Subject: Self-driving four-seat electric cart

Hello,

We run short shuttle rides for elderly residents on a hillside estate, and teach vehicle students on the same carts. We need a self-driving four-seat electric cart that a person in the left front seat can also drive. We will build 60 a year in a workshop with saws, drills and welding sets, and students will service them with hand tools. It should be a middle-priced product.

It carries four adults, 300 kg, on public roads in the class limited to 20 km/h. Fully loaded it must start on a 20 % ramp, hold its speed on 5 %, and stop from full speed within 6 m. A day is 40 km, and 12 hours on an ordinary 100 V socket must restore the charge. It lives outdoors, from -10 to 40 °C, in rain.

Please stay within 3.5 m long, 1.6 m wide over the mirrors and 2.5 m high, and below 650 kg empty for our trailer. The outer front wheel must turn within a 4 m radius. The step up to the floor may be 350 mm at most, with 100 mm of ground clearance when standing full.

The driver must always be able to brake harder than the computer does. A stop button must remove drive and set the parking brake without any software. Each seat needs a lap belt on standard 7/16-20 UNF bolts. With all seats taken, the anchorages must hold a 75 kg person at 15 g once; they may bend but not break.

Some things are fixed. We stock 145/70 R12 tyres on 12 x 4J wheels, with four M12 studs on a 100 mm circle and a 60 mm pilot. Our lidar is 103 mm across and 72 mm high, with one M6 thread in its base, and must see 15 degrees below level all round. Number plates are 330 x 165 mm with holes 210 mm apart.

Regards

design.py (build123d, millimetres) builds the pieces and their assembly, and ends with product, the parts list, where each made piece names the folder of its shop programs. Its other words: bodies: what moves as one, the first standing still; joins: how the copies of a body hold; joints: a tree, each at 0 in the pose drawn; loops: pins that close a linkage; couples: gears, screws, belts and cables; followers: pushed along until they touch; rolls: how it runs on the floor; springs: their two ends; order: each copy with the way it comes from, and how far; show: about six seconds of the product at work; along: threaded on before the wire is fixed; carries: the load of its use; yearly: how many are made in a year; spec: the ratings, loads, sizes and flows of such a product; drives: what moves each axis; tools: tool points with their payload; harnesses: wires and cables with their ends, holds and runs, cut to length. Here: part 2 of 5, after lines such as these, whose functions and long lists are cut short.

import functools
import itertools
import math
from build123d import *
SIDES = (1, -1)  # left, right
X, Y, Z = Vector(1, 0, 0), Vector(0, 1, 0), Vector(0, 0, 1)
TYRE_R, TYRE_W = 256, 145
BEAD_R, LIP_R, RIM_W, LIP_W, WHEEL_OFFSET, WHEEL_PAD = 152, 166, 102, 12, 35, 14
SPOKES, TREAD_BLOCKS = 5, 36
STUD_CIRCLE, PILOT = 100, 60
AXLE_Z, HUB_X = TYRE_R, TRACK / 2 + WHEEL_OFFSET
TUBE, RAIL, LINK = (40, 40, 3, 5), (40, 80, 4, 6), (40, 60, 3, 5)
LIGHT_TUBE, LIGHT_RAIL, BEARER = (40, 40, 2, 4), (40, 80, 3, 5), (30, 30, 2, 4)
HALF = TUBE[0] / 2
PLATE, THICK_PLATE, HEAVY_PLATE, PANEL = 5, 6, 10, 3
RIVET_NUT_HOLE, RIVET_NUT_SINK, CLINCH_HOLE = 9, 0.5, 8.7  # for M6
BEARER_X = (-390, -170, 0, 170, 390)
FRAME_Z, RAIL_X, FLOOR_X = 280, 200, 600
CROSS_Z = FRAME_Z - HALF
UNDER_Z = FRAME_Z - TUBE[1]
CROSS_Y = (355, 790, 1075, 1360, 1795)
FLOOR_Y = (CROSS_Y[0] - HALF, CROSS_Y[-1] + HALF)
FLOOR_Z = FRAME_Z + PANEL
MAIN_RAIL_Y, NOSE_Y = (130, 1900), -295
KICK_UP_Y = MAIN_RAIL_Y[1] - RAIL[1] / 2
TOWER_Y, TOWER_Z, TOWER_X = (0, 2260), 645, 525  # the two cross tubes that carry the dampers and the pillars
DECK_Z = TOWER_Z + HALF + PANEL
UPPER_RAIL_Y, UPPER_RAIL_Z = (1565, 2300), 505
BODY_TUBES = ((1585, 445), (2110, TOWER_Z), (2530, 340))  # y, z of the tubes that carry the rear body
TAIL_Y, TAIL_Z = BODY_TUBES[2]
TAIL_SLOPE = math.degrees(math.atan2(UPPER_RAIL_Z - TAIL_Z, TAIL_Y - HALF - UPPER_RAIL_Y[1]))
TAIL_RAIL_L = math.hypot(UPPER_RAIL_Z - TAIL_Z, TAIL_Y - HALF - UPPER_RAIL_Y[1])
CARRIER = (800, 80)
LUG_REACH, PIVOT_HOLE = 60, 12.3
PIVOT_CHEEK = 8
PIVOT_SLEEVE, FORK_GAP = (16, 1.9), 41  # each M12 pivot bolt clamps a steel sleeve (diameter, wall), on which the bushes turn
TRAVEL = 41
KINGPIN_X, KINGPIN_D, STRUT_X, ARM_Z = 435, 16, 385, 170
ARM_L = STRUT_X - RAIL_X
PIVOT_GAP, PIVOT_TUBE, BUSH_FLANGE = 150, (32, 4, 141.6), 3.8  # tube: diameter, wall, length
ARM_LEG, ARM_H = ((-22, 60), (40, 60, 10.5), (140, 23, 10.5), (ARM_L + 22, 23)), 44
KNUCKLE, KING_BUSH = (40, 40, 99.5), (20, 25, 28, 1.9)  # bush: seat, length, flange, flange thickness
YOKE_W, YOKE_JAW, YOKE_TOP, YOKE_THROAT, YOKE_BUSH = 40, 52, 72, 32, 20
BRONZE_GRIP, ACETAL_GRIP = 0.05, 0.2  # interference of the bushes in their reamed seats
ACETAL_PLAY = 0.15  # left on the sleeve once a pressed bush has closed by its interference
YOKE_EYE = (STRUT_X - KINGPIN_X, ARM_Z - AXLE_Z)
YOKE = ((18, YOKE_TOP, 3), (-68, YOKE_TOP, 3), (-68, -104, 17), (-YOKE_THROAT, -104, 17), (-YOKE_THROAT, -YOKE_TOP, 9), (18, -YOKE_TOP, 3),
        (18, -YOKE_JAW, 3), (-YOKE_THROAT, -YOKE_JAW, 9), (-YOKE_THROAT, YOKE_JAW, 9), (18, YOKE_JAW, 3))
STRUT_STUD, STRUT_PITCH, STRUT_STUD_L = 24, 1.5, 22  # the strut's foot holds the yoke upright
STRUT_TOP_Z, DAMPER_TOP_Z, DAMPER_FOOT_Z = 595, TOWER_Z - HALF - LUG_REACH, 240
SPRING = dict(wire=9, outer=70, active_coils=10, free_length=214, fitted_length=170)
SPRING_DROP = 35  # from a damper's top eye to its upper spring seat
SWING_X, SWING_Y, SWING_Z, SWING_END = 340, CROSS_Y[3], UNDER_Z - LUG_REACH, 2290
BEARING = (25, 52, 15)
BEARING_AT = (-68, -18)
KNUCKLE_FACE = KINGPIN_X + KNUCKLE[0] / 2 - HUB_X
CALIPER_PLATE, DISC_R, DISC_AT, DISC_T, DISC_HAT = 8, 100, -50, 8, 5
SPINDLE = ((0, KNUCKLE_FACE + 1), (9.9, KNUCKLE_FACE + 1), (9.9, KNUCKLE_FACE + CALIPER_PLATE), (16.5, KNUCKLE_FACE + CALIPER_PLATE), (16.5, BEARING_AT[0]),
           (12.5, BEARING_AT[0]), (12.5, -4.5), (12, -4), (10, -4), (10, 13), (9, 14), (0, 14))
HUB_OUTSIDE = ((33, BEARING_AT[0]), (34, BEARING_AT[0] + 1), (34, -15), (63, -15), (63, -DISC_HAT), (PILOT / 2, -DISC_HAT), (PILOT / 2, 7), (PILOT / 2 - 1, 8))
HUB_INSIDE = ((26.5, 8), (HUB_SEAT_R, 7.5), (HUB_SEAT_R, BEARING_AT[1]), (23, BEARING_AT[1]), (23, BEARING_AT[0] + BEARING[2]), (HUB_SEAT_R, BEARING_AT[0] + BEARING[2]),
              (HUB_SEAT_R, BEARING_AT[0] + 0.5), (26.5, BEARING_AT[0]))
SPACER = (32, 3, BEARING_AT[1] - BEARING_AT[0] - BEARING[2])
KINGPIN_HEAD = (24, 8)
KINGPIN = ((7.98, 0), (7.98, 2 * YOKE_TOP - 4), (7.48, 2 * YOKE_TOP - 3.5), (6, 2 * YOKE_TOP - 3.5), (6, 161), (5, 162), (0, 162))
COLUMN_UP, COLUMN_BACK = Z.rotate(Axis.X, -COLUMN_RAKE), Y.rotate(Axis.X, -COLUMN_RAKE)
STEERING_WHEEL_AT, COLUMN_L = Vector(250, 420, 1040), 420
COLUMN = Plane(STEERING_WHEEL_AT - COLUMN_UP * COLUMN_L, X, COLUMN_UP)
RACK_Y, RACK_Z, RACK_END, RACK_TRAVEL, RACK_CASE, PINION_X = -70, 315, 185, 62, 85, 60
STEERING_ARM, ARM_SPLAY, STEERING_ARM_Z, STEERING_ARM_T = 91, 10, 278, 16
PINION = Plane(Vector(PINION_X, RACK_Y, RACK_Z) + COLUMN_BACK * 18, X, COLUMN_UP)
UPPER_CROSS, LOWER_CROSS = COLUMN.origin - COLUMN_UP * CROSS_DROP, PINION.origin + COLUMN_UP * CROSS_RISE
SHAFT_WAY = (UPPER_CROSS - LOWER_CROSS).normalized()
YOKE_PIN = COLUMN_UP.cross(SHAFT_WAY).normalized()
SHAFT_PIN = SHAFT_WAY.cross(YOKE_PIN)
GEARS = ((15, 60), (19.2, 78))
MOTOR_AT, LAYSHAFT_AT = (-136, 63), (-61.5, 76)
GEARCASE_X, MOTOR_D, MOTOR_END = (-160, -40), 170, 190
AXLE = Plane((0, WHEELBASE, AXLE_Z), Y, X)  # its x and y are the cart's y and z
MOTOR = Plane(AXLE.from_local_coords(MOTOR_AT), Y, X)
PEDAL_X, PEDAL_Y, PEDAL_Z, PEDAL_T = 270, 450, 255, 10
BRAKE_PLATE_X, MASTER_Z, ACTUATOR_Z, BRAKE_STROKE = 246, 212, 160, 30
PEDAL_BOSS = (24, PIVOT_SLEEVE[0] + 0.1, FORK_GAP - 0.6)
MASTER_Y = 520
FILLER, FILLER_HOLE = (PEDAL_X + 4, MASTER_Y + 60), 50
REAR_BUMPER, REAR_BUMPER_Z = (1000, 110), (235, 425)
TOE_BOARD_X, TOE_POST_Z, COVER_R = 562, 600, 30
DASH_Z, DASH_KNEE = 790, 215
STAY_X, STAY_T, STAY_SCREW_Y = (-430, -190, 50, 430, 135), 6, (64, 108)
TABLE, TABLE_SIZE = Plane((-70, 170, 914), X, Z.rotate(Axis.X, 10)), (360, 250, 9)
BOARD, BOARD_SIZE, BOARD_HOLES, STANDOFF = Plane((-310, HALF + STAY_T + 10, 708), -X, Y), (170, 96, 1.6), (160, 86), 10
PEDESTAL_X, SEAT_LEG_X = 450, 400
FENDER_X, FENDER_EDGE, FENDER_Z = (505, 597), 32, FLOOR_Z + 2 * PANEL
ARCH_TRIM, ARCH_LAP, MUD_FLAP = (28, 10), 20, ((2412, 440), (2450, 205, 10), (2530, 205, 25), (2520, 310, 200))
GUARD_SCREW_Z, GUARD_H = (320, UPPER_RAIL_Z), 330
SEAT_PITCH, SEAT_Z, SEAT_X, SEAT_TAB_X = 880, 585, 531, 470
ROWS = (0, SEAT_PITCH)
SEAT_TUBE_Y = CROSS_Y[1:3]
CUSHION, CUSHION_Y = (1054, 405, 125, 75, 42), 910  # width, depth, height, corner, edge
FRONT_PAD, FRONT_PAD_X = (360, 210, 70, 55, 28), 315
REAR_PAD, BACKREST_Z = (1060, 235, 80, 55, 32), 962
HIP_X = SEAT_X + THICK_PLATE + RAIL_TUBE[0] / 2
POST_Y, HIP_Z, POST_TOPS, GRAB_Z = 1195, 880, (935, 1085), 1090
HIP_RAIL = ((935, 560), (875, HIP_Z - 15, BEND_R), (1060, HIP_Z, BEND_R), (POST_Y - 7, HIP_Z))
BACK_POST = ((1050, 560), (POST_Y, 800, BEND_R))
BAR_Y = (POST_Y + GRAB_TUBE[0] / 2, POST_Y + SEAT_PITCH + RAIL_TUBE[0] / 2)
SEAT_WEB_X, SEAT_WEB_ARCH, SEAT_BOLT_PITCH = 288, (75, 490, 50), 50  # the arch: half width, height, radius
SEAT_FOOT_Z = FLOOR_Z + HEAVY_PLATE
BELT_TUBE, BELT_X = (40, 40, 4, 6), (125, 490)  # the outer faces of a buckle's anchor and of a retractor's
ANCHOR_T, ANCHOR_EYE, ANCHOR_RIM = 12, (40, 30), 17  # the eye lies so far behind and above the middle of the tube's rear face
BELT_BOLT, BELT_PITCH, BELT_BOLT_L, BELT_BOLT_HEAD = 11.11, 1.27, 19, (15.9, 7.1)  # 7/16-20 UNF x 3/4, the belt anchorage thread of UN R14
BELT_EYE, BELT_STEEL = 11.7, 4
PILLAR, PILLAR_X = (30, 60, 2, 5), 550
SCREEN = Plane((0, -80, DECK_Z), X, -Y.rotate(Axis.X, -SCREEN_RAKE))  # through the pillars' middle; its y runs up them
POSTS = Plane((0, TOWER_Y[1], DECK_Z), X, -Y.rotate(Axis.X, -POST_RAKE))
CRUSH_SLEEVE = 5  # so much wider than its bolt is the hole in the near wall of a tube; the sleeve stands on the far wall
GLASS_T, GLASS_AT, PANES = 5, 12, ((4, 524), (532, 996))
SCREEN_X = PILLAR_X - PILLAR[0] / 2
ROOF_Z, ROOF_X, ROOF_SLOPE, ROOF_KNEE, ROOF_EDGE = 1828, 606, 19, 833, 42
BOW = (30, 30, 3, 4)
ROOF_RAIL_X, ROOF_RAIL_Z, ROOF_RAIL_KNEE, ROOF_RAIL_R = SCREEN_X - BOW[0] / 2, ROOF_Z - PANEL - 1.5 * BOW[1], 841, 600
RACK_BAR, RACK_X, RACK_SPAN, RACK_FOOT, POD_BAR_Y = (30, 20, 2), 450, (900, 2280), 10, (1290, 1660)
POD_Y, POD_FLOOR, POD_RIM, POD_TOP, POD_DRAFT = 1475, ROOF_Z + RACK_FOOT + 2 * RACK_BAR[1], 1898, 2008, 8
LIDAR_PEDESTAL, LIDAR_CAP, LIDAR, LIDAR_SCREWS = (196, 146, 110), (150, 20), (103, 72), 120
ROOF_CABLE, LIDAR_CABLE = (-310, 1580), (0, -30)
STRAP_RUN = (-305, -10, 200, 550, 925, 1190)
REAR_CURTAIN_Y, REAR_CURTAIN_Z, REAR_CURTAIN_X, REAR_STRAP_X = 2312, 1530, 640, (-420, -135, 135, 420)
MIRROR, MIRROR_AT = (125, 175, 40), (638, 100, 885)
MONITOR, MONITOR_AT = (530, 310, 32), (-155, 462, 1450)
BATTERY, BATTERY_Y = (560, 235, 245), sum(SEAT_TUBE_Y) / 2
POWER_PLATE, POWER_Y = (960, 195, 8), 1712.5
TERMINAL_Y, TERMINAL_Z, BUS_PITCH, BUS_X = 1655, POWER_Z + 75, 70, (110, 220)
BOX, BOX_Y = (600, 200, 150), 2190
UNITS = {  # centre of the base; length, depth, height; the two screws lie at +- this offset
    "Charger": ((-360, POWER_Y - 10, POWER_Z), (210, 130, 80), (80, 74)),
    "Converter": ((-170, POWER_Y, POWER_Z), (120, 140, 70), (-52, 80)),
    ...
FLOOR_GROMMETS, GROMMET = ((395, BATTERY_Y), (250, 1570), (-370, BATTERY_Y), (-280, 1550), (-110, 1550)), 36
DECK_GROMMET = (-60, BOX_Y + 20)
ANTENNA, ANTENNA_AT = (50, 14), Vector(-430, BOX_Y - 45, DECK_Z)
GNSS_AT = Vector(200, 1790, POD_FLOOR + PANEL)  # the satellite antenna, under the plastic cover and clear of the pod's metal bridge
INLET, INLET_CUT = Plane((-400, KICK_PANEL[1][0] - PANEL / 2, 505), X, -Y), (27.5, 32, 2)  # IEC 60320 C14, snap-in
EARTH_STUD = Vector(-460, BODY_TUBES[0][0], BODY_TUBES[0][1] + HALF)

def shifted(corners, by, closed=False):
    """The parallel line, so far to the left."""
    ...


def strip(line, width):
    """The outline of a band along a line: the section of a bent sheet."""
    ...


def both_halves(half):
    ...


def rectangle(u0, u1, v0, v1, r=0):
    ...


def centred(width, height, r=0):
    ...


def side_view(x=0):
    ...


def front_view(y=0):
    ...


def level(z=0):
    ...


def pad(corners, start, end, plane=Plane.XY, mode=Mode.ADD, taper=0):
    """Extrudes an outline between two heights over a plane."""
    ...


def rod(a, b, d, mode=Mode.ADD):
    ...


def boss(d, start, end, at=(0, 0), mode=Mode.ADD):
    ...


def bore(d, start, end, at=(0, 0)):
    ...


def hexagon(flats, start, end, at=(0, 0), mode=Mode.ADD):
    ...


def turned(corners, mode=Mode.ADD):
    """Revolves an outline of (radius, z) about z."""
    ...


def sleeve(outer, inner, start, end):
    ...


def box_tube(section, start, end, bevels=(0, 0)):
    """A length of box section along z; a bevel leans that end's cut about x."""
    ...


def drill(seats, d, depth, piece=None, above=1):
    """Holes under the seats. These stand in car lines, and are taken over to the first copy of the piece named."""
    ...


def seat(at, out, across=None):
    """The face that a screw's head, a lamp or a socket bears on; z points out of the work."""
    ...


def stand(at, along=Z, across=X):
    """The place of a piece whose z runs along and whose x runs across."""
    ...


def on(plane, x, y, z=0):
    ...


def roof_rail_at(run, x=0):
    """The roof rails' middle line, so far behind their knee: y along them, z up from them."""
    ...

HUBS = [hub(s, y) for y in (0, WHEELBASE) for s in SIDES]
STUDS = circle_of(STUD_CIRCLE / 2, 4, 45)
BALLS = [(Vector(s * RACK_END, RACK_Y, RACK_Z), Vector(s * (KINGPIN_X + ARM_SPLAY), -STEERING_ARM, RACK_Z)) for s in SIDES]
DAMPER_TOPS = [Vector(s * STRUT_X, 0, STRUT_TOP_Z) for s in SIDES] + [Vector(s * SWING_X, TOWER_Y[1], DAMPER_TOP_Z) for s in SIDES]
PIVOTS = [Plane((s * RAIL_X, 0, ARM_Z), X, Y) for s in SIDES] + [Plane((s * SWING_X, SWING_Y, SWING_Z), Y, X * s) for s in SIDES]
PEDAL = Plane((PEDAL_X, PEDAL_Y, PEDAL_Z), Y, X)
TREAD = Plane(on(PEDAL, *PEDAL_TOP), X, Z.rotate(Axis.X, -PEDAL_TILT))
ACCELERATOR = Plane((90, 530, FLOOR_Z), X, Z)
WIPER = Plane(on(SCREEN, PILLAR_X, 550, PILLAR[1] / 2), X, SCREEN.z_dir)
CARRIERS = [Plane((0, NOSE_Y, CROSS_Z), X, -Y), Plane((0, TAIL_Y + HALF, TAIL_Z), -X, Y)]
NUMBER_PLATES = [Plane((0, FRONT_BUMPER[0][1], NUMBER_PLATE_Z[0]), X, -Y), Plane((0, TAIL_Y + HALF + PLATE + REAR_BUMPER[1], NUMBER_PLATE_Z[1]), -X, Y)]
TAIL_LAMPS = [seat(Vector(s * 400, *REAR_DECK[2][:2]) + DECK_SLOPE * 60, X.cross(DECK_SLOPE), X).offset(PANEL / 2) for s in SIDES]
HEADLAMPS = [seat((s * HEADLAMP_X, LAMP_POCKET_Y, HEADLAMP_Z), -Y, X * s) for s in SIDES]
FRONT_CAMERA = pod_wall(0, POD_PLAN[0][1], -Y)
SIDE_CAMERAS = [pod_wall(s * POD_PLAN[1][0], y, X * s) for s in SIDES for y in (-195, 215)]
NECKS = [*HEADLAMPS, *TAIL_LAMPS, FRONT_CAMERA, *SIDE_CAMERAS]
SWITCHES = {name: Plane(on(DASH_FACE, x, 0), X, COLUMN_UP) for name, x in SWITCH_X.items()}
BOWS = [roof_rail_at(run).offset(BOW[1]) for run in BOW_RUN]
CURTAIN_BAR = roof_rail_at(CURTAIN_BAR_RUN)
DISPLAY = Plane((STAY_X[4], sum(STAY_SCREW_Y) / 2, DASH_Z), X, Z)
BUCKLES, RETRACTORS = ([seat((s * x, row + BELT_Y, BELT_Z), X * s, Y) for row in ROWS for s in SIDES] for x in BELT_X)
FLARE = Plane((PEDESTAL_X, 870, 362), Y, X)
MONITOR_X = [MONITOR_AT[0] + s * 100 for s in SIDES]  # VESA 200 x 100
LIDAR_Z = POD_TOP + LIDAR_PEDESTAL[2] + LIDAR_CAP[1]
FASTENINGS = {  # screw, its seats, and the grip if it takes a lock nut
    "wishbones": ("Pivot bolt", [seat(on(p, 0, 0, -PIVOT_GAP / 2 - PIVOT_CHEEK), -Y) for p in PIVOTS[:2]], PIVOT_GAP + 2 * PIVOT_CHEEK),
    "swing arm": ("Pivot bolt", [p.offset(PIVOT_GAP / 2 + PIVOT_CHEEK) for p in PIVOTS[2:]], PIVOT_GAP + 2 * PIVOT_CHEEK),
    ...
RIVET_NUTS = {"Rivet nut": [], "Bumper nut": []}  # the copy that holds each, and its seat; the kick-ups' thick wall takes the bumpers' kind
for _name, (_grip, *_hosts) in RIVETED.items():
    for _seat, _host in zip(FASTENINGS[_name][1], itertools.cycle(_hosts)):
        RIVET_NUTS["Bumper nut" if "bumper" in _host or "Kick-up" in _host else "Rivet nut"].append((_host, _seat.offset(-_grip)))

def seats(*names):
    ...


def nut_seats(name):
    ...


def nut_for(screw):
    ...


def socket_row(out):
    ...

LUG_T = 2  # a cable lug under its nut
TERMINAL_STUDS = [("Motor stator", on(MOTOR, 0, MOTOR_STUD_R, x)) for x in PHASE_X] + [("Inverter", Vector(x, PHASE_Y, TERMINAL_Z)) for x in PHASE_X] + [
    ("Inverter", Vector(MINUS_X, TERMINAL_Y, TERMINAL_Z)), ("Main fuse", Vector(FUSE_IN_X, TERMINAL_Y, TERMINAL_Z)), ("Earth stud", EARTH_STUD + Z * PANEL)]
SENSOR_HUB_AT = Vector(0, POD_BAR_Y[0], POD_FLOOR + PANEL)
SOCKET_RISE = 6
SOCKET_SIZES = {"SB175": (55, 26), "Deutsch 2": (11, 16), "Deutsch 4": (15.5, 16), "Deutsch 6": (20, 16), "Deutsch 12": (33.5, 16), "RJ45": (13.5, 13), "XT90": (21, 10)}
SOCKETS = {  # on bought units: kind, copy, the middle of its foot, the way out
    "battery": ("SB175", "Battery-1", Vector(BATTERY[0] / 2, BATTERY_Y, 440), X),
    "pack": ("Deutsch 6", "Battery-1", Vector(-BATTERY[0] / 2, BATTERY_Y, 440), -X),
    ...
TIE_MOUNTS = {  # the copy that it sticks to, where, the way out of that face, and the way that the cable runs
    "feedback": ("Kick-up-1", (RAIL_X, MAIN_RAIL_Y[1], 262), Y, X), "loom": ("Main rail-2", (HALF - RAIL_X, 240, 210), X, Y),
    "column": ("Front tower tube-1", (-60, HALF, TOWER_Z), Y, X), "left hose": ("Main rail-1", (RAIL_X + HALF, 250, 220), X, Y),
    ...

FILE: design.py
PLACES = {
    # frame
    "Main rail": [stand((s * RAIL_X, 0, UNDER_Z - RAIL[1] / 2), Y) for s in SIDES],
    "Rail plug": [stand((s * RAIL_X, y, UNDER_Z - RAIL[1] / 2), Y * -t) for y, t in zip(MAIN_RAIL_Y, SIDES) for s in SIDES],
    "Front crossmember": [stand((0, CROSS_Y[0], CROSS_Z), X, Y)],
    "Seat crossmember": [stand((0, y, CROSS_Z), X, Y) for y in SEAT_TUBE_Y],
    "Seat sleeve": [p.offset(FRAME_Z - SEAT_FOOT_Z).location for p in seats("seat feet")],
    "Crossmember": [stand((0, y, CROSS_Z), X, Y) for y in CROSS_Y[3:]],
    "Floor bearer": [stand((x, FLOOR_Y[0] + TUBE[0], FRAME_Z - BEARER[1] / 2), Y) for x in BEARER_X],
    "Toe post": [stand((s * RAIL_X, FLOOR_Y[0] - PANEL - BEARER[1] / 2, FRAME_Z)) for s in SIDES],
    "Front rail": [stand((s * RAIL_X, 0, CROSS_Z), Y) for s in SIDES[::-1]],
    "Rack tube": [stand((0, RACK_Y, CROSS_Z), X, Y)],
    "Strut post": [stand((s * RAIL_X, 0, FRAME_Z)) for s in SIDES],
    "Front tower tube": [stand((0, TOWER_Y[0], TOWER_Z), X, Y)],
    "Rear tower tube": [stand((0, TOWER_Y[1], TOWER_Z), X, Y)],
    "Kick-up": [stand((s * RAIL_X, KICK_UP_Y, UNDER_Z), Z, X * s) for s in SIDES],
    "Upper rail": [stand((s * RAIL_X, 0, UPPER_RAIL_Z), Y, X * s) for s in SIDES],
    "Riser": [stand((s * RAIL_X, y, UPPER_RAIL_Z + RAIL[1] / 2)) for y in (BODY_TUBES[1][0], TOWER_Y[1]) for s in SIDES],
    "Tail rail": [stand((s * RAIL_X, UPPER_RAIL_Y[1], UPPER_RAIL_Z), Y.rotate(Axis.X, -TAIL_SLOPE)) for s in SIDES],
    **{name: [stand((0, y, z), X, Y)] for name, (y, z) in zip(("Kick tube", "Deck tube", "Tail tube"), BODY_TUBES)},
    "Tube cap": [stand((s * (FENDER_X[1] - PANEL - THICK_PLATE), y, z), X * s, Y) for y, z in BODY_TUBES for s in SIDES],
    "Pivot plate": [stand((0, s * PIVOT_GAP / 2, ARM_Z), Y * s, X * -s) for s in SIDES],
    "Bumper carrier": [p.location for p in CARRIERS],
    "Lug": [*(stand(p + Y * (t * HALF), Y * t, Z) for p in DAMPER_TOPS[:2] for t in SIDES),
            *(stand(p + X * (t * HALF), X * t, Z) for p in DAMPER_TOPS[2:] for t in SIDES),
            *(stand((s * SWING_X + t * HALF, TOWER_Y[1], DAMPER_FOOT_Z), X * t, -Z) for s in SIDES for t in SIDES)],
    "Pivot lug": [stand(p.origin + X * (t * PIVOT_GAP / 2), X * t, Z) for p in PIVOTS[2:] for t in SIDES],
    "Pillar plate": [stand((s * (TOWER_X + HEAVY_PLATE / 2), TOWER_Y[0], TOWER_Z), X, Y) for s in SIDES],
    "Post plate": [stand((s * (TOWER_X + HEAVY_PLATE / 2), TOWER_Y[1], TOWER_Z), X, Y) for s in SIDES],
    "Column plate": [COLUMN.location],
    "Column gusset": [stand((COLUMN.origin.X + s * 47, HALF, TOWER_Z), X, Y) for s in SIDES],
    "Dash stay": [stand((x, HALF, TOWER_Z)) for x in STAY_X],
    "Brake plate": [stand((BRAKE_PLATE_X - THICK_PLATE, PEDAL_Y, PEDAL_Z), X, Y)],
    "Pedal cheek": [stand((BRAKE_PLATE_X + FORK_GAP, PEDAL_Y, PEDAL_Z), X, Y)],
    **{name: [stand((0, row + y, SEAT_Z - HALF), X, Y) for row in ROWS] for name, y in zip(("Seat tube", "Belt tube"), SEAT_TUBE_Y)},
    "Belt anchor": [stand(on(p, 0, 0, -ANCHOR_T / 2), X, Y) for pair in zip(BUCKLES, RETRACTORS) for p in pair],
    "Seat web": [stand((s * SEAT_WEB_X, BATTERY_Y, 0), X, Y) for s in SIDES],
    "Seat leg": [stand((s * SEAT_LEG_X, y, SEAT_FOOT_Z), Z, X * t) for y, t in zip(SEAT_TUBE_Y, SIDES) for s in SIDES],
    "Seat foot": [stand((s * SEAT_LEG_X, y, FLOOR_Z), Z, X * s) for y in SEAT_TUBE_Y for s in SIDES],
    "Seat side": [stand((s * (SEAT_X + 3), row + BATTERY_Y, SEAT_Z - HALF), X, Y) for row in ROWS for s in SIDES],
    "Hip rail": [stand((s * HIP_X, row, 0), X, Y) for row in ROWS for s in SIDES],
    "Front back post": [stand((s * HIP_X, 0, 0), X, Y) for s in SIDES],
    "Rear back post": [stand((s * HIP_X, SEAT_PITCH, 0), X, Y) for s in SIDES],
    "Post plug": [*(stand((s * HIP_X, row + a[0], a[1]), (0, a[0] - b[0], a[1] - b[1])) for a, b, *_ in (HIP_RAIL, BACK_POST) for row in ROWS for s in SIDES),
                  *(Pos(s * HIP_X, POST_Y + SEAT_PITCH, POST_TOPS[1]) for s in SIDES)],
    "Grab rail": [front_view(POST_Y).location],
    "Backrest bar": [stand((0, y, BACKREST_Z), Y, -X) for y in BAR_Y],
    # suspension and hubs
    "Pivot tube": [p.location for p in PIVOTS],
    "Pivot bush": [stand(on(p, 0, 0, t * PIVOT_TUBE[2] / 2), p.z_dir * t, Z) for p in PIVOTS for t in SIDES],
    "Wishbone leg": [stand((s * RAIL_X, 0, ARM_Z), Z * (s * t), X * s) for s in SIDES for t in SIDES],
    "Wishbone web": [stand((s * RAIL_X, 0, ARM_Z), Z, X * s) for s in SIDES],
    "Pivot sleeve": [p.location for p in PIVOTS],
    "Fork sleeve": [*(stand((s * STRUT_X, 0, ARM_Z), Y) for s in SIDES), stand((BRAKE_PLATE_X + FORK_GAP / 2, PEDAL_Y, PEDAL_Z), X, Y)],
    "Yoke": [stand((s * KINGPIN_X, 0, AXLE_Z), Z, X * s) for s in SIDES],
    "Yoke bush": [stand((s * STRUT_X, 0, ARM_Z), Y) for s in SIDES],
    "Strut body": [stand(p, Z, Y) for p in DAMPER_TOPS[:2]],
    "Strut rod": [stand(p, Z, Y) for p in DAMPER_TOPS[:2]],
    "Damper body": [stand(p) for p in DAMPER_TOPS[2:]],
    "Damper rod": [stand(p) for p in DAMPER_TOPS[2:]],
    "Coil spring": [stand(p - Z * (SPRING_DROP + SPRING["fitted_length"])) for p in DAMPER_TOPS],
    "Knuckle": [stand((s * KINGPIN_X, 0, AXLE_Z)) for s in SIDES],
    "Kingpin bush": [stand((s * KINGPIN_X, 0, AXLE_Z + t * KNUCKLE[2] / 2), Z * t) for s in SIDES for t in SIDES],
    "Kingpin": [stand((s * KINGPIN_X, 0, AXLE_Z + YOKE_TOP), -Z) for s in SIDES],
    "Kingpin nut": [stand((s * KINGPIN_X, 0, AXLE_Z - YOKE_TOP), -Z) for s in SIDES],
    "Steering arm": [stand((s * KINGPIN_X, 0, STEERING_ARM_Z + STEERING_ARM_T / 2), Z * s, X * s) for s in SIDES],
    **{name: [h.location for h in HUBS[:2]] for name in ("Caliper plate", "Spindle", "Hub", "Brake disc", "Caliper", "Spindle nut")},
    **{name: [h.offset(z).location for h in HUBS[:2] for z in BEARING_AT] for name in ("Bearing inner ring", "Bearing outer ring")},
    "Bearing spacer": [h.offset(BEARING_AT[0] + BEARING[2]).location for h in HUBS[:2]],
    "Spindle washer": [h.offset(BEARING_AT[1] + BEARING[2]).location for h in HUBS[:2]],
    "Wheel stud": [h.location * Pos(u, v) for h in HUBS[:2] for u, v in STUDS],
    "Wheel nut": [h.location * Pos(u, v, WHEEL_PAD) for h in HUBS for u, v in STUDS],
    **{name: [h.location for h in HUBS] for name in ("Hub cap", "Wheel", "Tyre")},
    "Trailing link": [stand((s * SWING_X, SWING_Y, SWING_Z), Y) for s in SIDES],
    "Link plug": [stand((s * SWING_X, SWING_END, SWING_Z), Y) for s in SIDES],
    "Axle sleeve": [p.location for p in nut_seats("axle")],
    "Swing arm tie": [stand((0, 2000, SWING_Z), X, Y)],
    # drive, steering and brake
    **{name: [AXLE.location] for name in ("Transaxle case", "Differential")},
    "Layshaft": [AXLE.location * Pos(*LAYSHAFT_AT)],
    "Half shaft": [h.location for h in HUBS[2:]],
    **{name: [MOTOR.location] for name in ("Input pinion", "Motor stator", "Motor rotor", "Parking brake")},
    **{name: [Pos(0, RACK_Y, RACK_Z)] for name in ("Rack housing", "Rack bar")},
    "Steering pinion": [stand(PINION.origin, COLUMN_UP, YOKE_PIN)],
    "Rack sleeve": [p.location for p in seats("rack")],
    "Rack bellows": [stand((s * RACK_CASE, RACK_Y, RACK_Z), X * s, Y) for s in SIDES],
    "Tie rod": [stand(a, Z, b - a) for a, b in BALLS],
    "Ball stud": [stand(b) for _, b in BALLS],
    "Ball stud nut": [stand((b.X, b.Y, STEERING_ARM_Z), -Z) for _, b in BALLS],
    "Joint yoke": [stand(UPPER_CROSS, COLUMN_UP, YOKE_PIN), stand(LOWER_CROSS, -COLUMN_UP, YOKE_PIN)],
    "Joint cross": [stand(p, SHAFT_WAY, YOKE_PIN) for p in (UPPER_CROSS, LOWER_CROSS)],
    "Intermediate shaft": [stand(LOWER_CROSS, SHAFT_WAY, SHAFT_PIN)],
    "Steering unit": [COLUMN.location],
    "Column shaft": [COLUMN.location],
    **{name: [COLUMN.offset(COLUMN_L).location] for name in ("Steering wheel", "Horn pad")},
    "Steering wheel nut": [COLUMN.offset(COLUMN_L - 35).location],
    "Brake pedal": [PEDAL.location],
    "Pedal boss": [stand((BRAKE_PLATE_X + (FORK_GAP - PEDAL_BOSS[2]) / 2, PEDAL_Y, PEDAL_Z), X, Y)],
    "Filler plug": [Pos(*FILLER, FRAME_Z)],
    "Pedal pin": [stand((PEDAL_X - 14, PEDAL_Y, ACTUATOR_Z), X, Y)],
    "Pedal plate": [TREAD.location],
    "Pedal rubber": [TREAD.offset(PLATE).location],
    **{name: [Pos(PEDAL_X, PEDAL_Y, MASTER_Z)] for name in ("Master cylinder", "Master piston")},
    "Return spring": [stand((PEDAL_X, MASTER_Y, MASTER_Z), -Y)],
    **{name: [Pos(PEDAL_X, PEDAL_Y, ACTUATOR_Z)] for name in ("Brake actuator", "Actuator rod")},
    **{name: [ACCELERATOR.location] for name in ("Accelerator base", "Accelerator treadle")},
    # body
    **{name: [Location()] for name in ("Cowl", "Bonnet", "Dash", "Toe board", "Left fender", "Right fender", "Kick panel", "Rear deck", "Front bumper", "Roof",
                                       "Left mirror", "Right mirror", "Left curtain", "Right curtain")},
    "Floor": [level(FRAME_Z).location],
    "Floor mat": [level(FLOOR_Z).location],
    "Sill": [stand((0, CROSS_Y[2], 0), Y * -s, X * s) for s in SIDES],
    "Sill cap": [stand((s * FLOOR_X, y + t * PANEL / 2, 0), Y * -s, X * s) for s in SIDES for y, t in zip(FLOOR_Y[::-1], SIDES)],
    "Pedestal cover": [stand((0, BATTERY_Y, FLOOR_Z), Z, X * s) for s in SIDES],
    "Splash guard": [stand((0, 0, sum(GUARD_SCREW_Z) / 2), Z * s, X * s) for s in SIDES],
    "Arch trim": [side_view(s * (FENDER_X[1] + ARCH_TRIM[1] / 2)).location for s in SIDES],
    "Rear bumper": [Pos(0, TAIL_Y + HALF + PLATE + REAR_BUMPER[1] / 2, 0)],
    "Number plate": [p.location for p in NUMBER_PLATES],
    **{name: [p.location for p in HEADLAMPS] for name in ("Headlamp", "Headlamp lens")},
    "Tail lamp": [p.location for p in TAIL_LAMPS],
    "Neck nut": [p.offset(-PANEL).location for p in NECKS],
    "Indicator": [stand((s * MIRROR_AT[0], MIRROR_AT[1] - 10, 695), -Y) for s in SIDES],
    "Flare": [FLARE.location],
    "Table": [TABLE.location],
    "Table leg": [Pos(x, 0, DASH_Z) for x in STAY_X[1:3]],
    # seats
    **{f"Cushion {layer}": [Pos(0, row + CUSHION_Y, SEAT_Z) for row in ROWS] for layer in ("board", "foam", "cover")},
    **{f"Front backrest {layer}": [stand((s * FRONT_PAD_X, BAR_Y[0], BACKREST_Z), -Y) for s in SIDES] for layer in ("board", "foam", "cover")},
    **{f"Rear backrest {layer}": [stand((0, BAR_Y[1], BACKREST_Z), -Y)] for layer in ("board", "foam", "cover")},
    "Seat tab": [Pos(s * SEAT_TAB_X, row + SEAT_TUBE_Y[0] - HALF, SEAT_Z) for row in ROWS for s in SIDES],
    "Seat belt": [Pos(p.origin) for p in RETRACTORS[::2]],
    "Right seat belt": [Pos(p.origin) for p in RETRACTORS[1::2]],
    "Belt buckles": [stand(p.origin, Z, p.z_dir) for p in BUCKLES],
    "Belt bolt": [p.offset(BELT_STEEL).location for p in BUCKLES + RETRACTORS],
    "Belt hook": [Pos(p.origin - Y * PANEL) for p in seats("grab rail", "rear hooks")],
    # pillars, glass and roof
    "Pillar": [stand(on(SCREEN, s * PILLAR_X, 0), SCREEN.y_dir) for s in SIDES[1:]],
    "Wiper pillar": [stand(on(SCREEN, s * PILLAR_X, 0), SCREEN.y_dir) for s in SIDES[:1]],
    "Roof post": [stand(on(POSTS, s * PILLAR_X, 0), POSTS.y_dir, X * s) for s in SIDES],
    "Pillar sleeve": [p.location for p in seats("pillars", "posts", "roof frame")],
    "Rail sleeve": [stand((s * ROOF_RAIL_X - BOW[0] / 2, p.origin.Y, p.origin.Z), -X, Y) for s in SIDES for p in seats("roof frame")[:3]],
    "Roof rail": [side_view(s * ROOF_RAIL_X).location for s in SIDES],
    "Front bow": [stand(BOWS[0].origin, X, BOWS[0].y_dir)],
    "Roof bow": [stand(b.origin, X, Y) for b in BOWS[1:]],
    "Curtain bar": [stand(CURTAIN_BAR.origin, X, Y)],
    **{name: [SCREEN.offset(GLASS_AT).location] for name in ("Lower pane", "Upper pane")},
    "Side channel": [stand(on(SCREEN, s * SCREEN_X, (PANES[0][0] + PANES[1][1]) / 2, GLASS_AT), SCREEN.y_dir * s, X * -s) for s in SIDES],
    "Edge channel": [stand(on(SCREEN, 0, v, GLASS_AT), X * s, SCREEN.y_dir * s) for s, v in zip(SIDES, (PANES[0][0] - 6, PANES[1][1] + 6))],
    "Middle bar": [stand(on(SCREEN, 0, (PANES[0][1] + PANES[1][0]) / 2, GLASS_AT), X, SCREEN.y_dir)],
    "Wiper motor": [WIPER.location],
    "Wiper arm": [stand(WIPER.origin, WIPER.z_dir, -X)],
    "Quarter pane": [side_view(s * (PILLAR_X + 15.5)).location for s in SIDES],
    **{name: [side_view(s * (PILLAR_X + 16.5)).location for s in SIDES] for name in ("Quarter binding", "Quarter flap")},
    "Curtain cord": [stand((s * (PILLAR_X + 17), 312, 350), X * s, Y * s) for s in SIDES],
    "Curtain strap": [stand(p.origin, p.y_dir * -s, X * s) for s in SIDES for p in (roof_rail_at(run, s * ROOF_RAIL_X) for run in STRAP_RUN)],
    "Rear curtain": [stand((0, REAR_CURTAIN_Y, REAR_CURTAIN_Z), X, Y)],
    "Rear strap": [stand(on(CURTAIN_BAR, x, 0), X, Y) for x in REAR_STRAP_X],
    # sensors and electrics
    "Rack foot": [Pos(p.origin.X, p.origin.Y, ROOF_Z) for p in seats("rack rails")],
    "Roof rack rail": [stand((s * RACK_X, 0, POD_FLOOR - 1.5 * RACK_BAR[1]), Y) for s in SIDES],
    "Pod bar": [stand((0, y, POD_FLOOR - RACK_BAR[1] / 2), X, Y) for y in POD_BAR_Y],
    **{name: [Pos(0, POD_Y, 0)] for name in ("Pod tray", "Pod cover")},
    "Pod bridge": [Pos(0, POD_Y, POD_FLOOR + PANEL)],
    "Sensor hub": [Pos(SENSOR_HUB_AT)],
    "GNSS antenna": [Pos(GNSS_AT)],
    "Lidar pedestal": [Pos(0, POD_Y, POD_TOP)],
    "Lidar cap": [Pos(0, POD_Y, LIDAR_Z - LIDAR_CAP[1])],
    **{name: [Pos(0, POD_Y, LIDAR_Z)] for name in ("Lidar", "Lidar window")},
    "Front camera": [FRONT_CAMERA.location],
    "Side camera": [p.location for p in SIDE_CAMERAS],
    "Monitor": [stand(MONITOR_AT, Y, -X)],
    "Monitor hanger": [Pos(x, *MONITOR_AT[1:]) for x in MONITOR_X],
    "Inside mirror": [Plane(on(BOWS[0], 260, 0, -BOW[1] / 2), X, BOWS[0].z_dir).location],
    "Display": [DISPLAY.location],
    **{name: [p.location] for name, p in SWITCHES.items()},
    "Switch nut": [p.offset(-PANEL).location for p in SWITCHES.values()],
    "Gateway board": [BOARD.location],
    **{name: [BOARD.offset(-STANDOFF).location] for name in ("Board plate", "Board hood")},
    "Charge inlet": [INLET.location],
    "Earth stud": [Pos(EARTH_STUD)],
    "Terminal nut": [stand(at + Z * LUG_T) for _, at in TERMINAL_STUDS],
    "Standoff": [p.offset(-BOARD_SIZE[2] - STANDOFF).location for p in seats("board")],
    "Guide sensor": [Pos(0, -200, UNDER_Z)],
    "Horn": [Pos(-RAIL_X, -160, FRAME_Z)],
    "Battery": [Pos(0, BATTERY_Y, FLOOR_Z)],
    "Power plate": [Pos(0, POWER_Y, FLOOR_Z)],
    "Bus bar": [Pos(x, TERMINAL_Y, TERMINAL_Z) for x in BUS_X],
    **{name: [Pos(at)] for name, (at, _, _) in UNITS.items()},
    **{name: [Pos(0, BOX_Y, DECK_Z)] for name in ("Box tray", "Box cover")},
    "Antenna": [Pos(ANTENNA_AT)],
    **{name: [p.location for _, p in held] for name, held in RIVET_NUTS.items()},
    "Clinch nut": [*(seat(on(p, 0, 0, -2 - PANEL), -p.z_dir).location for p in seats("box cover")), *(stand((p.origin.X, p.origin.Y, POD_TOP - 2 * PANEL), -Z) for p in seats("lidar cap"))],
    "Tie mount": [stand(*place) for _, *place in TIE_MOUNTS.values()],
    "Grommet": [*(Pos(x, y, FRAME_Z) for x, y in FLOOR_GROMMETS), Pos(*DECK_GROMMET, DECK_Z - PANEL), Pos(*ROOF_CABLE, ROOF_Z - PANEL), Pos(*ROOF_CABLE, POD_FLOOR)],
}

FITTED = {}  # the copies of each fastening, with the way from which they come
for _name, (_screw, _seats, *_) in FASTENINGS.items():
    _fitted = [(_screw, s) for s in _seats] + [(nut_for(_screw), s) for s in nut_seats(_name)]
    for _piece, _seat in _fitted:
        PLACES.setdefault(_piece, []).append(_seat.location)
        FITTED.setdefault(_name, []).append((f"{_piece}-{len(PLACES[_piece])}", _seat.z_dir))


def rivet_nut_holes(piece):
    """A countersunk hole wherever a copy of the piece holds a rivet nut."""
    r = RIVET_NUT_HOLE / 2
    for host, place in itertools.chain(*RIVET_NUTS.values()):
        name, number = host.rsplit("-", 1)
        if name == piece:
            mouth = Plane(PLACES[piece][int(number) - 1].inverse() * place.location)
            drill([mouth], 2 * r, 8)
            add(Solid.make_cone(r, r + 2 * RIVET_NUT_SINK, 2 * RIVET_NUT_SINK, mouth.offset(-RIVET_NUT_SINK)), mode=Mode.SUBTRACT)


def sockets(piece):
    """The shrouded sockets of a bought unit."""
    for kind, copy, at, out in SOCKETS.values():
        if copy == f"{piece}-1":
            mouth = Plane(PLACES[piece][0].inverse() * seat(at + out * SOCKET_RISE, out, socket_row(out)).location)
            width, height = SOCKET_SIZES[kind]
            pad(centred(width + 5, height + 5, 2), -12, 0, mouth)
            pad(centred(width + 1, height + 1), -10, 0, mouth, Mode.SUBTRACT)
            pad(centred(width - 5, 2), -10, -0.5, mouth)

# ---------------------------------------------------------------- frame

def frame_tube(section, start, end, bevels=(0, 0), piece=None):
    """A sawn tube, drilled for the rivet nuts of the piece named."""
    with BuildPart() as tube:
        box_tube(section, start, end, bevels)
        rivet_nut_holes(piece)
    return tube.part


def sleeved_holes(mouths, d, depth, piece):
    """For bolts through a tube, each in a crush sleeve."""
    drill(mouths, d + 1, depth + 1, piece)
    drill(mouths, d + CRUSH_SLEEVE, 6, piece)


def crush_sleeve(d, length):
    with BuildPart() as spacer:
        sleeve(d + CRUSH_SLEEVE - 0.2, d + 0.4, -length, 0)
    return spacer.part


def tube_plug(section):
    width, height, wall, r = section
    with BuildPart() as plug:
        pad(centred(width, height, r), 0, 3, taper=10)
        pad(centred(width - 2 * wall + 0.2, height - 2 * wall + 0.2, 3), -10, 0)  # its barbed ribs as they lie in the tube
        pad(centred(width - 2 * wall - 4, height - 2 * wall - 4, 1), -10, 0, mode=Mode.SUBTRACT)
    return plug.part


def flat_plate(corners, start, end, holes=()):
    """A laser-cut plate; holes are (u, v, diameter)."""
    with BuildPart() as plate:
        pad(corners, start, end)
        for u, v, d in holes:
            bore(d, start, end, (u, v))
    return plate.part


def make_main_rail():
    return frame_tube(RAIL, *MAIN_RAIL_Y)


def make_front_crossmember():
    return frame_tube(TUBE, -FLOOR_X, FLOOR_X, piece="Front crossmember")


def make_seat_crossmember():
    with BuildPart() as tube:
        add(frame_tube(TUBE, -FLOOR_X, FLOOR_X, piece="Seat crossmember"))
        sleeved_holes([p.offset(FRAME_Z - SEAT_FOOT_Z) for p in seats("seat feet")[:4]], 10, TUBE[1], "Seat crossmember")
    return tube.part


def make_seat_sleeve():
    return crush_sleeve(10, TUBE[1] - TUBE[2])


def make_crossmember():
    return frame_tube(TUBE, -FLOOR_X, FLOOR_X, piece="Crossmember")


def make_floor_bearer():
    return frame_tube(BEARER, 0, CROSS_Y[1] - CROSS_Y[0] - TUBE[0])


def make_toe_post():
    return frame_tube(BEARER, 0, TOE_POST_Z - FRAME_Z, piece="Toe post")


def make_front_rail():
    return frame_tube(TUBE, NOSE_Y, FLOOR_Y[0], piece="Front rail")


def make_rack_tube():
    with BuildPart() as tube:
        box_tube(TUBE, HALF - RAIL_X, RAIL_X - HALF)
        sleeved_holes(seats("rack"), 8, TUBE[1], "Rack tube")
    return tube.part


def make_rack_sleeve():
    return crush_sleeve(8, TUBE[1] - TUBE[2])


def make_rail_plug():
    return tube_plug(RAIL)


def make_strut_post():
    return frame_tube(TUBE, 0, TOWER_Z - HALF - FRAME_Z)


def make_front_tower_tube():
    return frame_tube(TUBE, -TOWER_X, TOWER_X, piece="Front tower tube")


def make_rear_tower_tube():
    return frame_tube(TUBE, -TOWER_X, TOWER_X, piece="Rear tower tube")


def make_kick_up():
    return frame_tube(RAIL, 0, UPPER_RAIL_Z - RAIL[1] / 2 - UNDER_Z, piece="Kick-up")


def make_upper_rail():
    return frame_tube(LIGHT_RAIL, *UPPER_RAIL_Y, piece="Upper rail")


def make_riser():
    return frame_tube(TUBE, 0, TOWER_Z - HALF - UPPER_RAIL_Z - RAIL[1] / 2)


def make_tail_rail():
    return frame_tube(TUBE, 0, TAIL_RAIL_L, (TAIL_SLOPE, TAIL_SLOPE))


BODY_TUBE_X = FENDER_X[1] - PANEL - THICK_PLATE


def make_kick_tube():
    return frame_tube(LIGHT_TUBE, -BODY_TUBE_X, BODY_TUBE_X, piece="Kick tube")


def make_deck_tube():
    return frame_tube(LIGHT_TUBE, -BODY_TUBE_X, BODY_TUBE_X, piece="Deck tube")


def make_tail_tube():
    return frame_tube(LIGHT_TUBE, -BODY_TUBE_X, BODY_TUBE_X)


def make_tube_cap():
    return flat_plate(centred(38, 38, 3), 0, THICK_PLATE, [(0, 0, 6)])


def make_pivot_plate():
    top = UNDER_Z - ARM_Z
    return flat_plate(both_halves(((120, 10, 30), (RAIL_X - 30, -24, 20), (RAIL_X + 24, -24, 20), (RAIL_X + 24, top))), 0, PIVOT_CHEEK, [(s * RAIL_X, 0, PIVOT_HOLE) for s in SIDES])


def make_bumper_carrier():
    with BuildPart() as carrier:
        pad(centred(*CARRIER, 8), 0, PLATE)
        drill(seats("front bumper"), 7, PLATE, "Bumper carrier")
    return carrier.part


def lug(thickness):
    return flat_plate(((LUG_REACH, -17), (LUG_REACH, 17), (-18, 17, 16), (-18, -17, 16)), 0, thickness, [(0, 0, PIVOT_HOLE)])


def make_lug():
    return lug(PLATE)


def make_pivot_lug():
    return lug(PIVOT_CHEEK)

def pillar_plate(corners, screws, piece):
    with BuildPart() as plate:
        pad(corners, -HEAVY_PLATE / 2, HEAVY_PLATE / 2)
        drill(screws, 8, 41, piece)
    return plate.part


def make_pillar_plate():
    return pillar_plate(((24, 19, 3), (-108, 19, 8), (-132, -58, 8), (-70, -58, 8), (24, -26, 3)), seats("pillars")[:2], "Pillar plate")


def make_post_plate():
    return pillar_plate(rectangle(-28, 28, -85, 26, 5), seats("posts")[:2], "Post plate")


def make_column_plate():
    with BuildPart() as plate:
        pad(centred(132, 132, 8), -HEAVY_PLATE, 0)
        bore(40.5, -HEAVY_PLATE, 0)
        drill(seats("column"), 8, 21, "Column plate")
    return plate.part


def make_column_gusset():
    under = [on(COLUMN, 0, v, -HEAVY_PLATE) - Vector(0, HALF, TOWER_Z) for v in (40, -45)]
    return flat_plate(((0, 15), (0, -15), (100, -15, 30), *((p.Y, p.Z) for p in under)), -HEAVY_PLATE / 2, HEAVY_PLATE / 2)


def make_dash_stay():
    top = DASH_Z - PANEL - TOWER_Z - STAY_T / 2
    with BuildPart() as stay:
        pad(strip(((STAY_T / 2, -12), (STAY_T / 2, top, 2.5 * STAY_T), (102, top)), STAY_T), -15, 15, side_view())
        drill(seats("dash", "board plate"), 6, 12, "Dash stay")
    return stay.part


def make_brake_plate():
    front, rear = CROSS_Y[0] + HALF - PEDAL_Y, CROSS_Y[1] - HALF - PEDAL_Y
    with BuildPart() as plate:
        pad(((front, 20), (front, -20), (40, -20, 20), (90, -115, 15), (rear, -115, 15), (rear, 20)), 0, THICK_PLATE)
        bore(PIVOT_HOLE, 0, THICK_PLATE)
        drill(seats("master cylinder", "actuator"), 6, 16, "Brake plate")
    return plate.part


def make_pedal_cheek():
    front = CROSS_Y[0] + HALF - PEDAL_Y
    return flat_plate(((front, 20), (front, -15), (-30, -20, 40), (20, -20, 18), (20, 20, 18)), 0, THICK_PLATE, [(0, 0, PIVOT_HOLE)])


def make_seat_tube():
    return frame_tube(LIGHT_TUBE, -SEAT_X, SEAT_X, piece="Seat tube")


def make_belt_tube():
    return frame_tube(BELT_TUBE, -SEAT_X, SEAT_X)


def make_belt_anchor():
    """Stands on edge behind the belt tube, in the plane of the belt's pull, and is welded all round. Its eye is tapped 7/16-20 UNF."""
    root, middle, rim = -ANCHOR_EYE[0], -ANCHOR_EYE[1], ANCHOR_RIM
    low, high = middle - HALF + 1, middle + HALF - 1
    return flat_plate(((root, low), (rim, low, 30), (rim, rim, rim - 1), (-rim, rim, rim - 1), (-rim, high, 6), (root, high)), -ANCHOR_T / 2, ANCHOR_T / 2, [(0, 0, BELT_BOLT)])


def make_seat_web():
    """Leads the front belts' pull down to the feet, close to a main rail. Its arch clears the battery's plug."""
    inner = BATTERY_Y - SEAT_TUBE_Y[0] - HALF
    outer, under = inner + TUBE[0] - 4, SEAT_Z - TUBE[1]
    half = (SEAT_WEB_ARCH, (inner, SEAT_FOOT_Z), (outer, SEAT_FOOT_Z), (outer, under), (inner, under), (inner, SEAT_Z - 5))
    return flat_plate(both_halves(half), -THICK_PLATE / 2, THICK_PLATE / 2)


def make_seat_leg():
    return frame_tube(TUBE, 0, SEAT_Z - TUBE[1] - SEAT_FOOT_Z, piece="Seat leg")


def make_seat_foot():
    with BuildPart() as foot:
        pad(rectangle(SEAT_WEB_X - SEAT_BOLT_PITCH / 2 - 18 - SEAT_LEG_X, 26, -HALF, HALF, 5), 0, HEAVY_PLATE)
        bore(9, 0, HEAVY_PLATE)  # drains the leg
        drill(seats("seat feet")[:2], 11, HEAVY_PLATE, "Seat foot")
    return foot.part


def make_seat_side():
    reach = (SEAT_TUBE_Y[1] - SEAT_TUBE_Y[0]) / 2 + 25
    return flat_plate(((-reach, -25, 4), (reach, -25, 4), (reach, 60, 15), (-30, 60, 15), (-70, 25, 15), (-reach, 25, 4)), -THICK_PLATE / 2, THICK_PLATE / 2)


# ---------------------------------------------------------------- suspension

def plain_tube(d, wall, start, end):
    with BuildPart() as tube:
        sleeve(d, d - 2 * wall, start, end)
    return tube.part


def flanged_bush(seat_d, length, flange_d, flange, hole):
    """The flange stands on z = 0; the seat runs down from it."""
    with BuildPart() as bush:
        turned([(hole / 2, -length), (seat_d / 2 - 0.5, -length), (seat_d / 2, 1 - length), (seat_d / 2, 0), (flange_d / 2, 0), (flange_d / 2, flange), (hole / 2, flange)])
    return bush.part


def make_pivot_tube():
    return plain_tube(*PIVOT_TUBE[:2], -PIVOT_TUBE[2] / 2, PIVOT_TUBE[2] / 2)


def make_pivot_bush():
    return flanged_bush(PIVOT_TUBE[0] - 2 * PIVOT_TUBE[1] + ACETAL_GRIP, 35, PIVOT_TUBE[0], BUSH_FLANGE, PIVOT_SLEEVE[0] + ACETAL_GRIP + ACETAL_PLAY)


def make_pivot_sleeve():
    return plain_tube(*PIVOT_SLEEVE, -PIVOT_GAP / 2, PIVOT_GAP / 2)


def make_fork_sleeve():
    return plain_tube(*PIVOT_SLEEVE, -FORK_GAP / 2, FORK_GAP / 2)


def make_wishbone_leg():
    with BuildPart() as leg:
        pad(strip(ARM_LEG, PLATE), -ARM_H / 2, ARM_H / 2)
        pad(rectangle(ARM_LEG[0][0], ARM_LEG[-1][0], -ARM_H / 2, ARM_H / 2, 20), -80, 0, front_view(), Mode.INTERSECT)
        rod((0, 0, 0), (0, 80, 0), PIVOT_TUBE[0] + 0.2, Mode.SUBTRACT)
        rod((ARM_L, 0, 0), (ARM_L, 80, 0), PIVOT_HOLE, Mode.SUBTRACT)
    return leg.part


def make_wishbone_web():
    """Welded between the legs, it carries the braking force."""
    inner = shifted(((24, ARM_LEG[0][1]), *ARM_LEG[1:3], (ARM_L - 30, ARM_LEG[3][1])), -PLATE / 2 - 0.1)
    return flat_plate([*inner, *((u, -v, *r) for u, v, *r in inner[::-1])], -PLATE / 2, PLATE / 2, [(66, 0, 44)])


def make_yoke():
    x, z = YOKE_EYE
    with BuildPart() as yoke:
        pad(YOKE, -YOKE_W / 2, YOKE_W / 2, front_view())
        bore(KINGPIN_D, -YOKE_TOP, YOKE_TOP)
        rod((x, -YOKE_W, z), (x, YOKE_W, z), YOKE_BUSH, Mode.SUBTRACT)
        bore(STRUT_STUD, YOKE_TOP - STRUT_STUD_L - 4, YOKE_TOP, (x, 0))  # M24 x 1.5 for the strut
        bore(STRUT_STUD - STRUT_PITCH, YOKE_TOP - STRUT_STUD_L - 10, YOKE_TOP, (x, 0))
    return yoke.part


def make_yoke_bush():
    with BuildPart() as bush:
        sleeve(YOKE_BUSH + BRONZE_GRIP, PIVOT_SLEEVE[0] + 0.08, 0.3 - FORK_GAP / 2, FORK_GAP / 2 - 0.3)
    return bush.part


def damper_body(foot):
    """A damper's tube with its spring seat, hanging from the top eye at the origin."""
    spring_seat = -SPRING_DROP - SPRING["fitted_length"]
    turned([(0, foot), (20, foot), (20, spring_seat - 5), (38, spring_seat - 5), (38, spring_seat), (25.5, spring_seat), (25.5, spring_seat + 6), (20, spring_seat + 6),
            (20, -SPRING_DROP - 26 - TRAVEL), (0, -SPRING_DROP - 26 - TRAVEL)])
    bore(20.1, -250, 0)


def damper_rod():
    """The piston rod with its eye, upper spring seat and buffer."""
    with BuildPart() as piston:
        rod((-19.8, 0, 0), (19.8, 0, 0), 30)
        turned([(0, -9), (10, -9), (10, 5 - SPRING_DROP), (38, 5 - SPRING_DROP), (38, -SPRING_DROP), (25.5, -SPRING_DROP), (25.5, -SPRING_DROP - 6), (16, -SPRING_DROP - 6),
                (14, -SPRING_DROP - 26), (10, -SPRING_DROP - 26), (10, -205), (0, -205)])
        rod((-20, 0, 0), (20, 0, 0), 12.1, Mode.SUBTRACT)
    return piston.part


def make_strut_body():
    foot = AXLE_Z + YOKE_TOP - STRUT_TOP_Z
    with BuildPart() as strut:
        damper_body(foot + 12)
        hexagon(32, foot, foot + 12)
        boss(STRUT_STUD, foot - STRUT_STUD_L, foot)
    return strut.part


def make_strut_rod():
    return damper_rod()


def make_damper_body():
    eye = DAMPER_FOOT_Z - DAMPER_TOP_Z
    with BuildPart() as damper:
        damper_body(eye + 32)
        boss(20, eye, eye + 32)
        rod((-19.8, 0, eye), (19.8, 0, eye), 30)
        rod((-20, 0, eye), (20, 0, eye), 12.1, Mode.SUBTRACT)
    return damper.part


def make_damper_rod():
    return damper_rod()


def make_coil_spring():
    return plain_tube(SPRING["outer"], SPRING["wire"], 0, SPRING["fitted_length"])


def make_knuckle():
    with BuildPart() as knuckle:
        Box(*KNUCKLE)
        bore(KING_BUSH[0], -KNUCKLE[2], KNUCKLE[2])
    return knuckle.part


def make_kingpin_bush():
    return flanged_bush(KING_BUSH[0] + BRONZE_GRIP, *KING_BUSH[1:], KINGPIN_D + 0.03)


def make_kingpin():
    with BuildPart() as pin:
        hexagon(KINGPIN_HEAD[0], -KINGPIN_HEAD[1], 0)
        turned([(0, 0), *KINGPIN])
    return pin.part


def make_steering_arm():
    root, tip = -KNUCKLE[1] / 2, -STEERING_ARM - 15
    corners = ((-10, root), (ARM_SPLAY - 15, tip, 13), (ARM_SPLAY + 15, tip, 13), (KNUCKLE[0] / 2 - 0.2, root - 10), (KNUCKLE[0] / 2 - 0.2, root))
    return flat_plate(corners, -STEERING_ARM_T / 2, STEERING_ARM_T / 2, [(ARM_SPLAY, -STEERING_ARM, PIVOT_HOLE)])


def make_caliper_plate():
    with BuildPart() as plate:
        pad(((-24, -42, 5), (30, -42, 20), (100, -34, 10), (100, 34, 10), (30, 42, 20), (-24, 42, 5)), KNUCKLE_FACE, KNUCKLE_FACE + CALIPER_PLATE)
        bore(20.1, KNUCKLE_FACE, 0)
        drill(seats("calipers")[:2], 9, CALIPER_PLATE, "Caliper plate")
    return plate.part


def make_spindle():
    with BuildPart() as spindle:
        turned(SPINDLE)
    return spindle.part


def make_hub():
    with BuildPart() as wheel_hub:
        turned([*HUB_OUTSIDE, *HUB_INSIDE])
        for at in STUDS:
            bore(13, -20, 0, at)
    return wheel_hub.part


def make_bearing_inner_ring():
    return plain_tube(33.6, (33.6 - BEARING[0]) / 2, 0, BEARING[2])


def make_bearing_outer_ring():
    return plain_tube(BEARING[1], (BEARING[1] - 33.8) / 2, 0, BEARING[2])


def make_bearing_spacer():
    return plain_tube(*SPACER[:2], 0, SPACER[2])


def make_spindle_washer():
    return plain_tube(33, 6, 0, 3)


def make_spindle_nut():
    with BuildPart() as nut:
        hexagon(30, 0, 10)
        bore(20, 0, 10)
    return nut.part


def make_hub_cap():
    with BuildPart() as cap:
        turned([(24.5, 2), (25.5, 2), (26.1, 3), (26.1, 8), (28, 8), (27, 21, 6), (0, 23), (0, 21.5), (24.5, 19.5, 4)])
    return cap.part


def make_wheel_stud():
    with BuildPart() as stud:
        turned([(0, -19), (9, -19), (9, -15), (6.52, -15), (6.52, -6), (6, -5.5), (6, 27), (5, 28), (0, 28)])
    return stud.part


def make_wheel_nut():
    with BuildPart() as nut:
        hexagon(19, 0, 16)
        turned([(0, 16), (9, 16), (9, 22, 5), (0, 22)])
        bore(12, 0, 17)
    return nut.part


def make_brake_disc():
    with BuildPart() as disc:
        turned([(PILOT / 2 + 0.05, 0), (69, 0), (69, DISC_AT + DISC_T), (DISC_R, DISC_AT + DISC_T), (DISC_R, DISC_AT), (64, DISC_AT), (64, -DISC_HAT), (PILOT / 2 + 0.05, -DISC_HAT)])
        for at in STUDS:
            bore(12.5, -DISC_HAT, 0, at)
    return disc.part


def make_caliper():
    back = KNUCKLE_FACE + CALIPER_PLATE
    with BuildPart() as caliper:
        pad(rectangle(72, 118, -34, 34, 12), back, -22)
        pad(rectangle(60, DISC_R + 3, -40, 40), DISC_AT - 0.3, DISC_AT + DISC_T + 0.3, mode=Mode.SUBTRACT)
        pad(rectangle(110, 120, -16, 16, 3), DISC_AT - 8, DISC_AT + DISC_T + 8, mode=Mode.SUBTRACT)
        drill(seats("calipers")[:2], 8, 24, "Caliper")
    return caliper.part


def make_wheel():
    outer, inner = RIM_W / 2 - WHEEL_OFFSET, -RIM_W / 2 - WHEEL_OFFSET
    with BuildPart() as wheel:
        turned([(PILOT / 2 + 0.1, 0), (72, 0), (132, 6), (132, -30), (146, -50), (146, inner - 4), (LIP_R - 5, inner - LIP_W, 3), (LIP_R, inner - LIP_W, 2), (LIP_R, inner),
                (BEAD_R, inner), (BEAD_R, -48), (138, -28), (138, -14), (BEAD_R, -4), (BEAD_R, outer), (LIP_R, outer), (LIP_R, outer + LIP_W, 3), (LIP_R - 8, outer + LIP_W, 3),
                (146, outer - 2, 6), (105, 24, 120), (68, WHEEL_PAD), (PILOT / 2 + 0.1, WHEEL_PAD)])
        for k in range(SPOKES):  # twin spokes: a window and a slot in turn
            spoke = Plane.XY.rotated((0, 0, 360 * k / SPOKES))
            pad(((75, -23, 9), (117, -52, 7), (138, 0, 95), (117, 52, 7), (75, 23, 9)), -5, 30, spoke, Mode.SUBTRACT)
            pad(((74, -5, 4), (130, -9, 5), (130, 9, 5), (74, 5, 4)), -5, 30, spoke.rotated((0, 0, 180 / SPOKES)), Mode.SUBTRACT)
        for at in STUDS:
            bore(13, 0, WHEEL_PAD, at)
    return wheel.part


def make_tyre():
    half, seat_half = TYRE_W / 2, RIM_W / 2
    flank = [(BEAD_R, seat_half - 10), (BEAD_R, seat_half), (LIP_R + 1, seat_half), (LIP_R + 4, half - 7), (205, half + 2, 70), (TYRE_R - 2, half - 10, 22)]
    tread = [p for z in (36, 12) for p in ((TYRE_R, z + 3), (TYRE_R - 6, z + 2.5), (TYRE_R - 6, z - 2.5), (TYRE_R, z - 3))]
    side = [(TYRE_R - 16, half - 22, 14), (205, half - 7, 50), *flank, *tread]
    with BuildPart() as tyre:
        turned([(r, s * z - WHEEL_OFFSET, *rest) for s in SIDES for r, z, *rest in side[::s]])
        with Locations(*((0, 0, s * 58 - WHEEL_OFFSET) for s in SIDES)):
            with PolarLocations(TYRE_R, TREAD_BLOCKS, start_angle=5):
                Box(20, 5, 28, mode=Mode.SUBTRACT)
    return tyre.part


def make_trailing_link():
    with BuildPart() as link:
        box_tube(LINK, -30, SWING_END - SWING_Y)
        rod((-30, 0, 0), (30, 0, 0), PIVOT_TUBE[0] + 0.2, Mode.SUBTRACT)
        sleeved_holes(nut_seats("axle")[:2], 12, LINK[1], "Trailing link")
    return link.part


def make_axle_sleeve():
    return crush_sleeve(12, LINK[1] - LINK[2])


def make_link_plug():
    return tube_plug(LINK)


def make_swing_arm_tie():
    return frame_tube(TUBE, HALF - SWING_X, SWING_X - HALF)


# ---------------------------------------------------------------- drive. z runs along the axle; gears are drawn as their pitch cylinders

STAGE_X = (-70, -135)  # the middles of the two gear stages
GEAR_W, AXLE_TUBE_END = 22, HUB_X - 72


def make_transaxle_case():
    left, right = GEARCASE_X
    rooms = (((0, 0), GEARS[1][1]), (LAYSHAFT_AT, GEARS[0][1]), (MOTOR_AT, 40))
    with BuildPart() as case:
        for at, r in rooms:
            boss(2 * r + 20, left, right, at)
        boss(216, right - 14, right, MOTOR_AT)
        boss(56, -AXLE_TUBE_END, AXLE_TUBE_END)
        for s in SIDES:
            boss(184, s * (AXLE_TUBE_END - 4), s * AXLE_TUBE_END)  # brake back plate
            pad(both_halves(((66, SWING_Z + 30 - AXLE_Z), (66, SWING_Z + 40 - AXLE_Z), (32, SWING_Z + 40 - AXLE_Z), (22, 0))), s * SWING_X - 25, s * SWING_X + 25)
        for at, r in rooms:
            bore(2 * r + 8, left + 10, right - 16, at)
        bore(28.1, -AXLE_TUBE_END, AXLE_TUBE_END)
        bore(40.1, left + 2, right - 4)
        bore(20.1, left + 3, right - 4, LAYSHAFT_AT)
        bore(26.1, left + 3, right, MOTOR_AT)
        bore(80.1, right - 5, right, MOTOR_AT)
        drill(seats("motor"), 8, 23, "Transaxle case")
        drill(seats("axle"), 13, 11, "Transaxle case")
    return case.part


def make_differential():
    left, right = GEARCASE_X
    with BuildPart() as differential:
        boss(40, left + 2.2, right - 4.2)
        boss(60, STAGE_X[1], STAGE_X[0])
        boss(2 * GEARS[1][1] - 0.4, STAGE_X[1] - GEAR_W / 2, STAGE_X[1] + GEAR_W / 2)
        boss(28, -HUB_X + 280, HUB_X - 280)
    return differential.part


def make_layshaft():
    with BuildPart() as shaft:
        boss(20, GEARCASE_X[0] + 3.2, GEARCASE_X[1] - 4.2)
        for x, r in zip(STAGE_X, (GEARS[0][1], GEARS[1][0])):
            boss(2 * r - 0.4, x - GEAR_W / 2, x + GEAR_W / 2)
    return shaft.part


def make_input_pinion():
    with BuildPart() as pinion:
        boss(26, GEARCASE_X[0] + 3.2, GEARCASE_X[1] - 6)
        boss(2 * GEARS[0][0] - 0.4, STAGE_X[0] - GEAR_W / 2, GEARCASE_X[1] - 16.2)
        hexagon(16.1, GEARCASE_X[1] - 32, GEARCASE_X[1], mode=Mode.SUBTRACT)
    return pinion.part
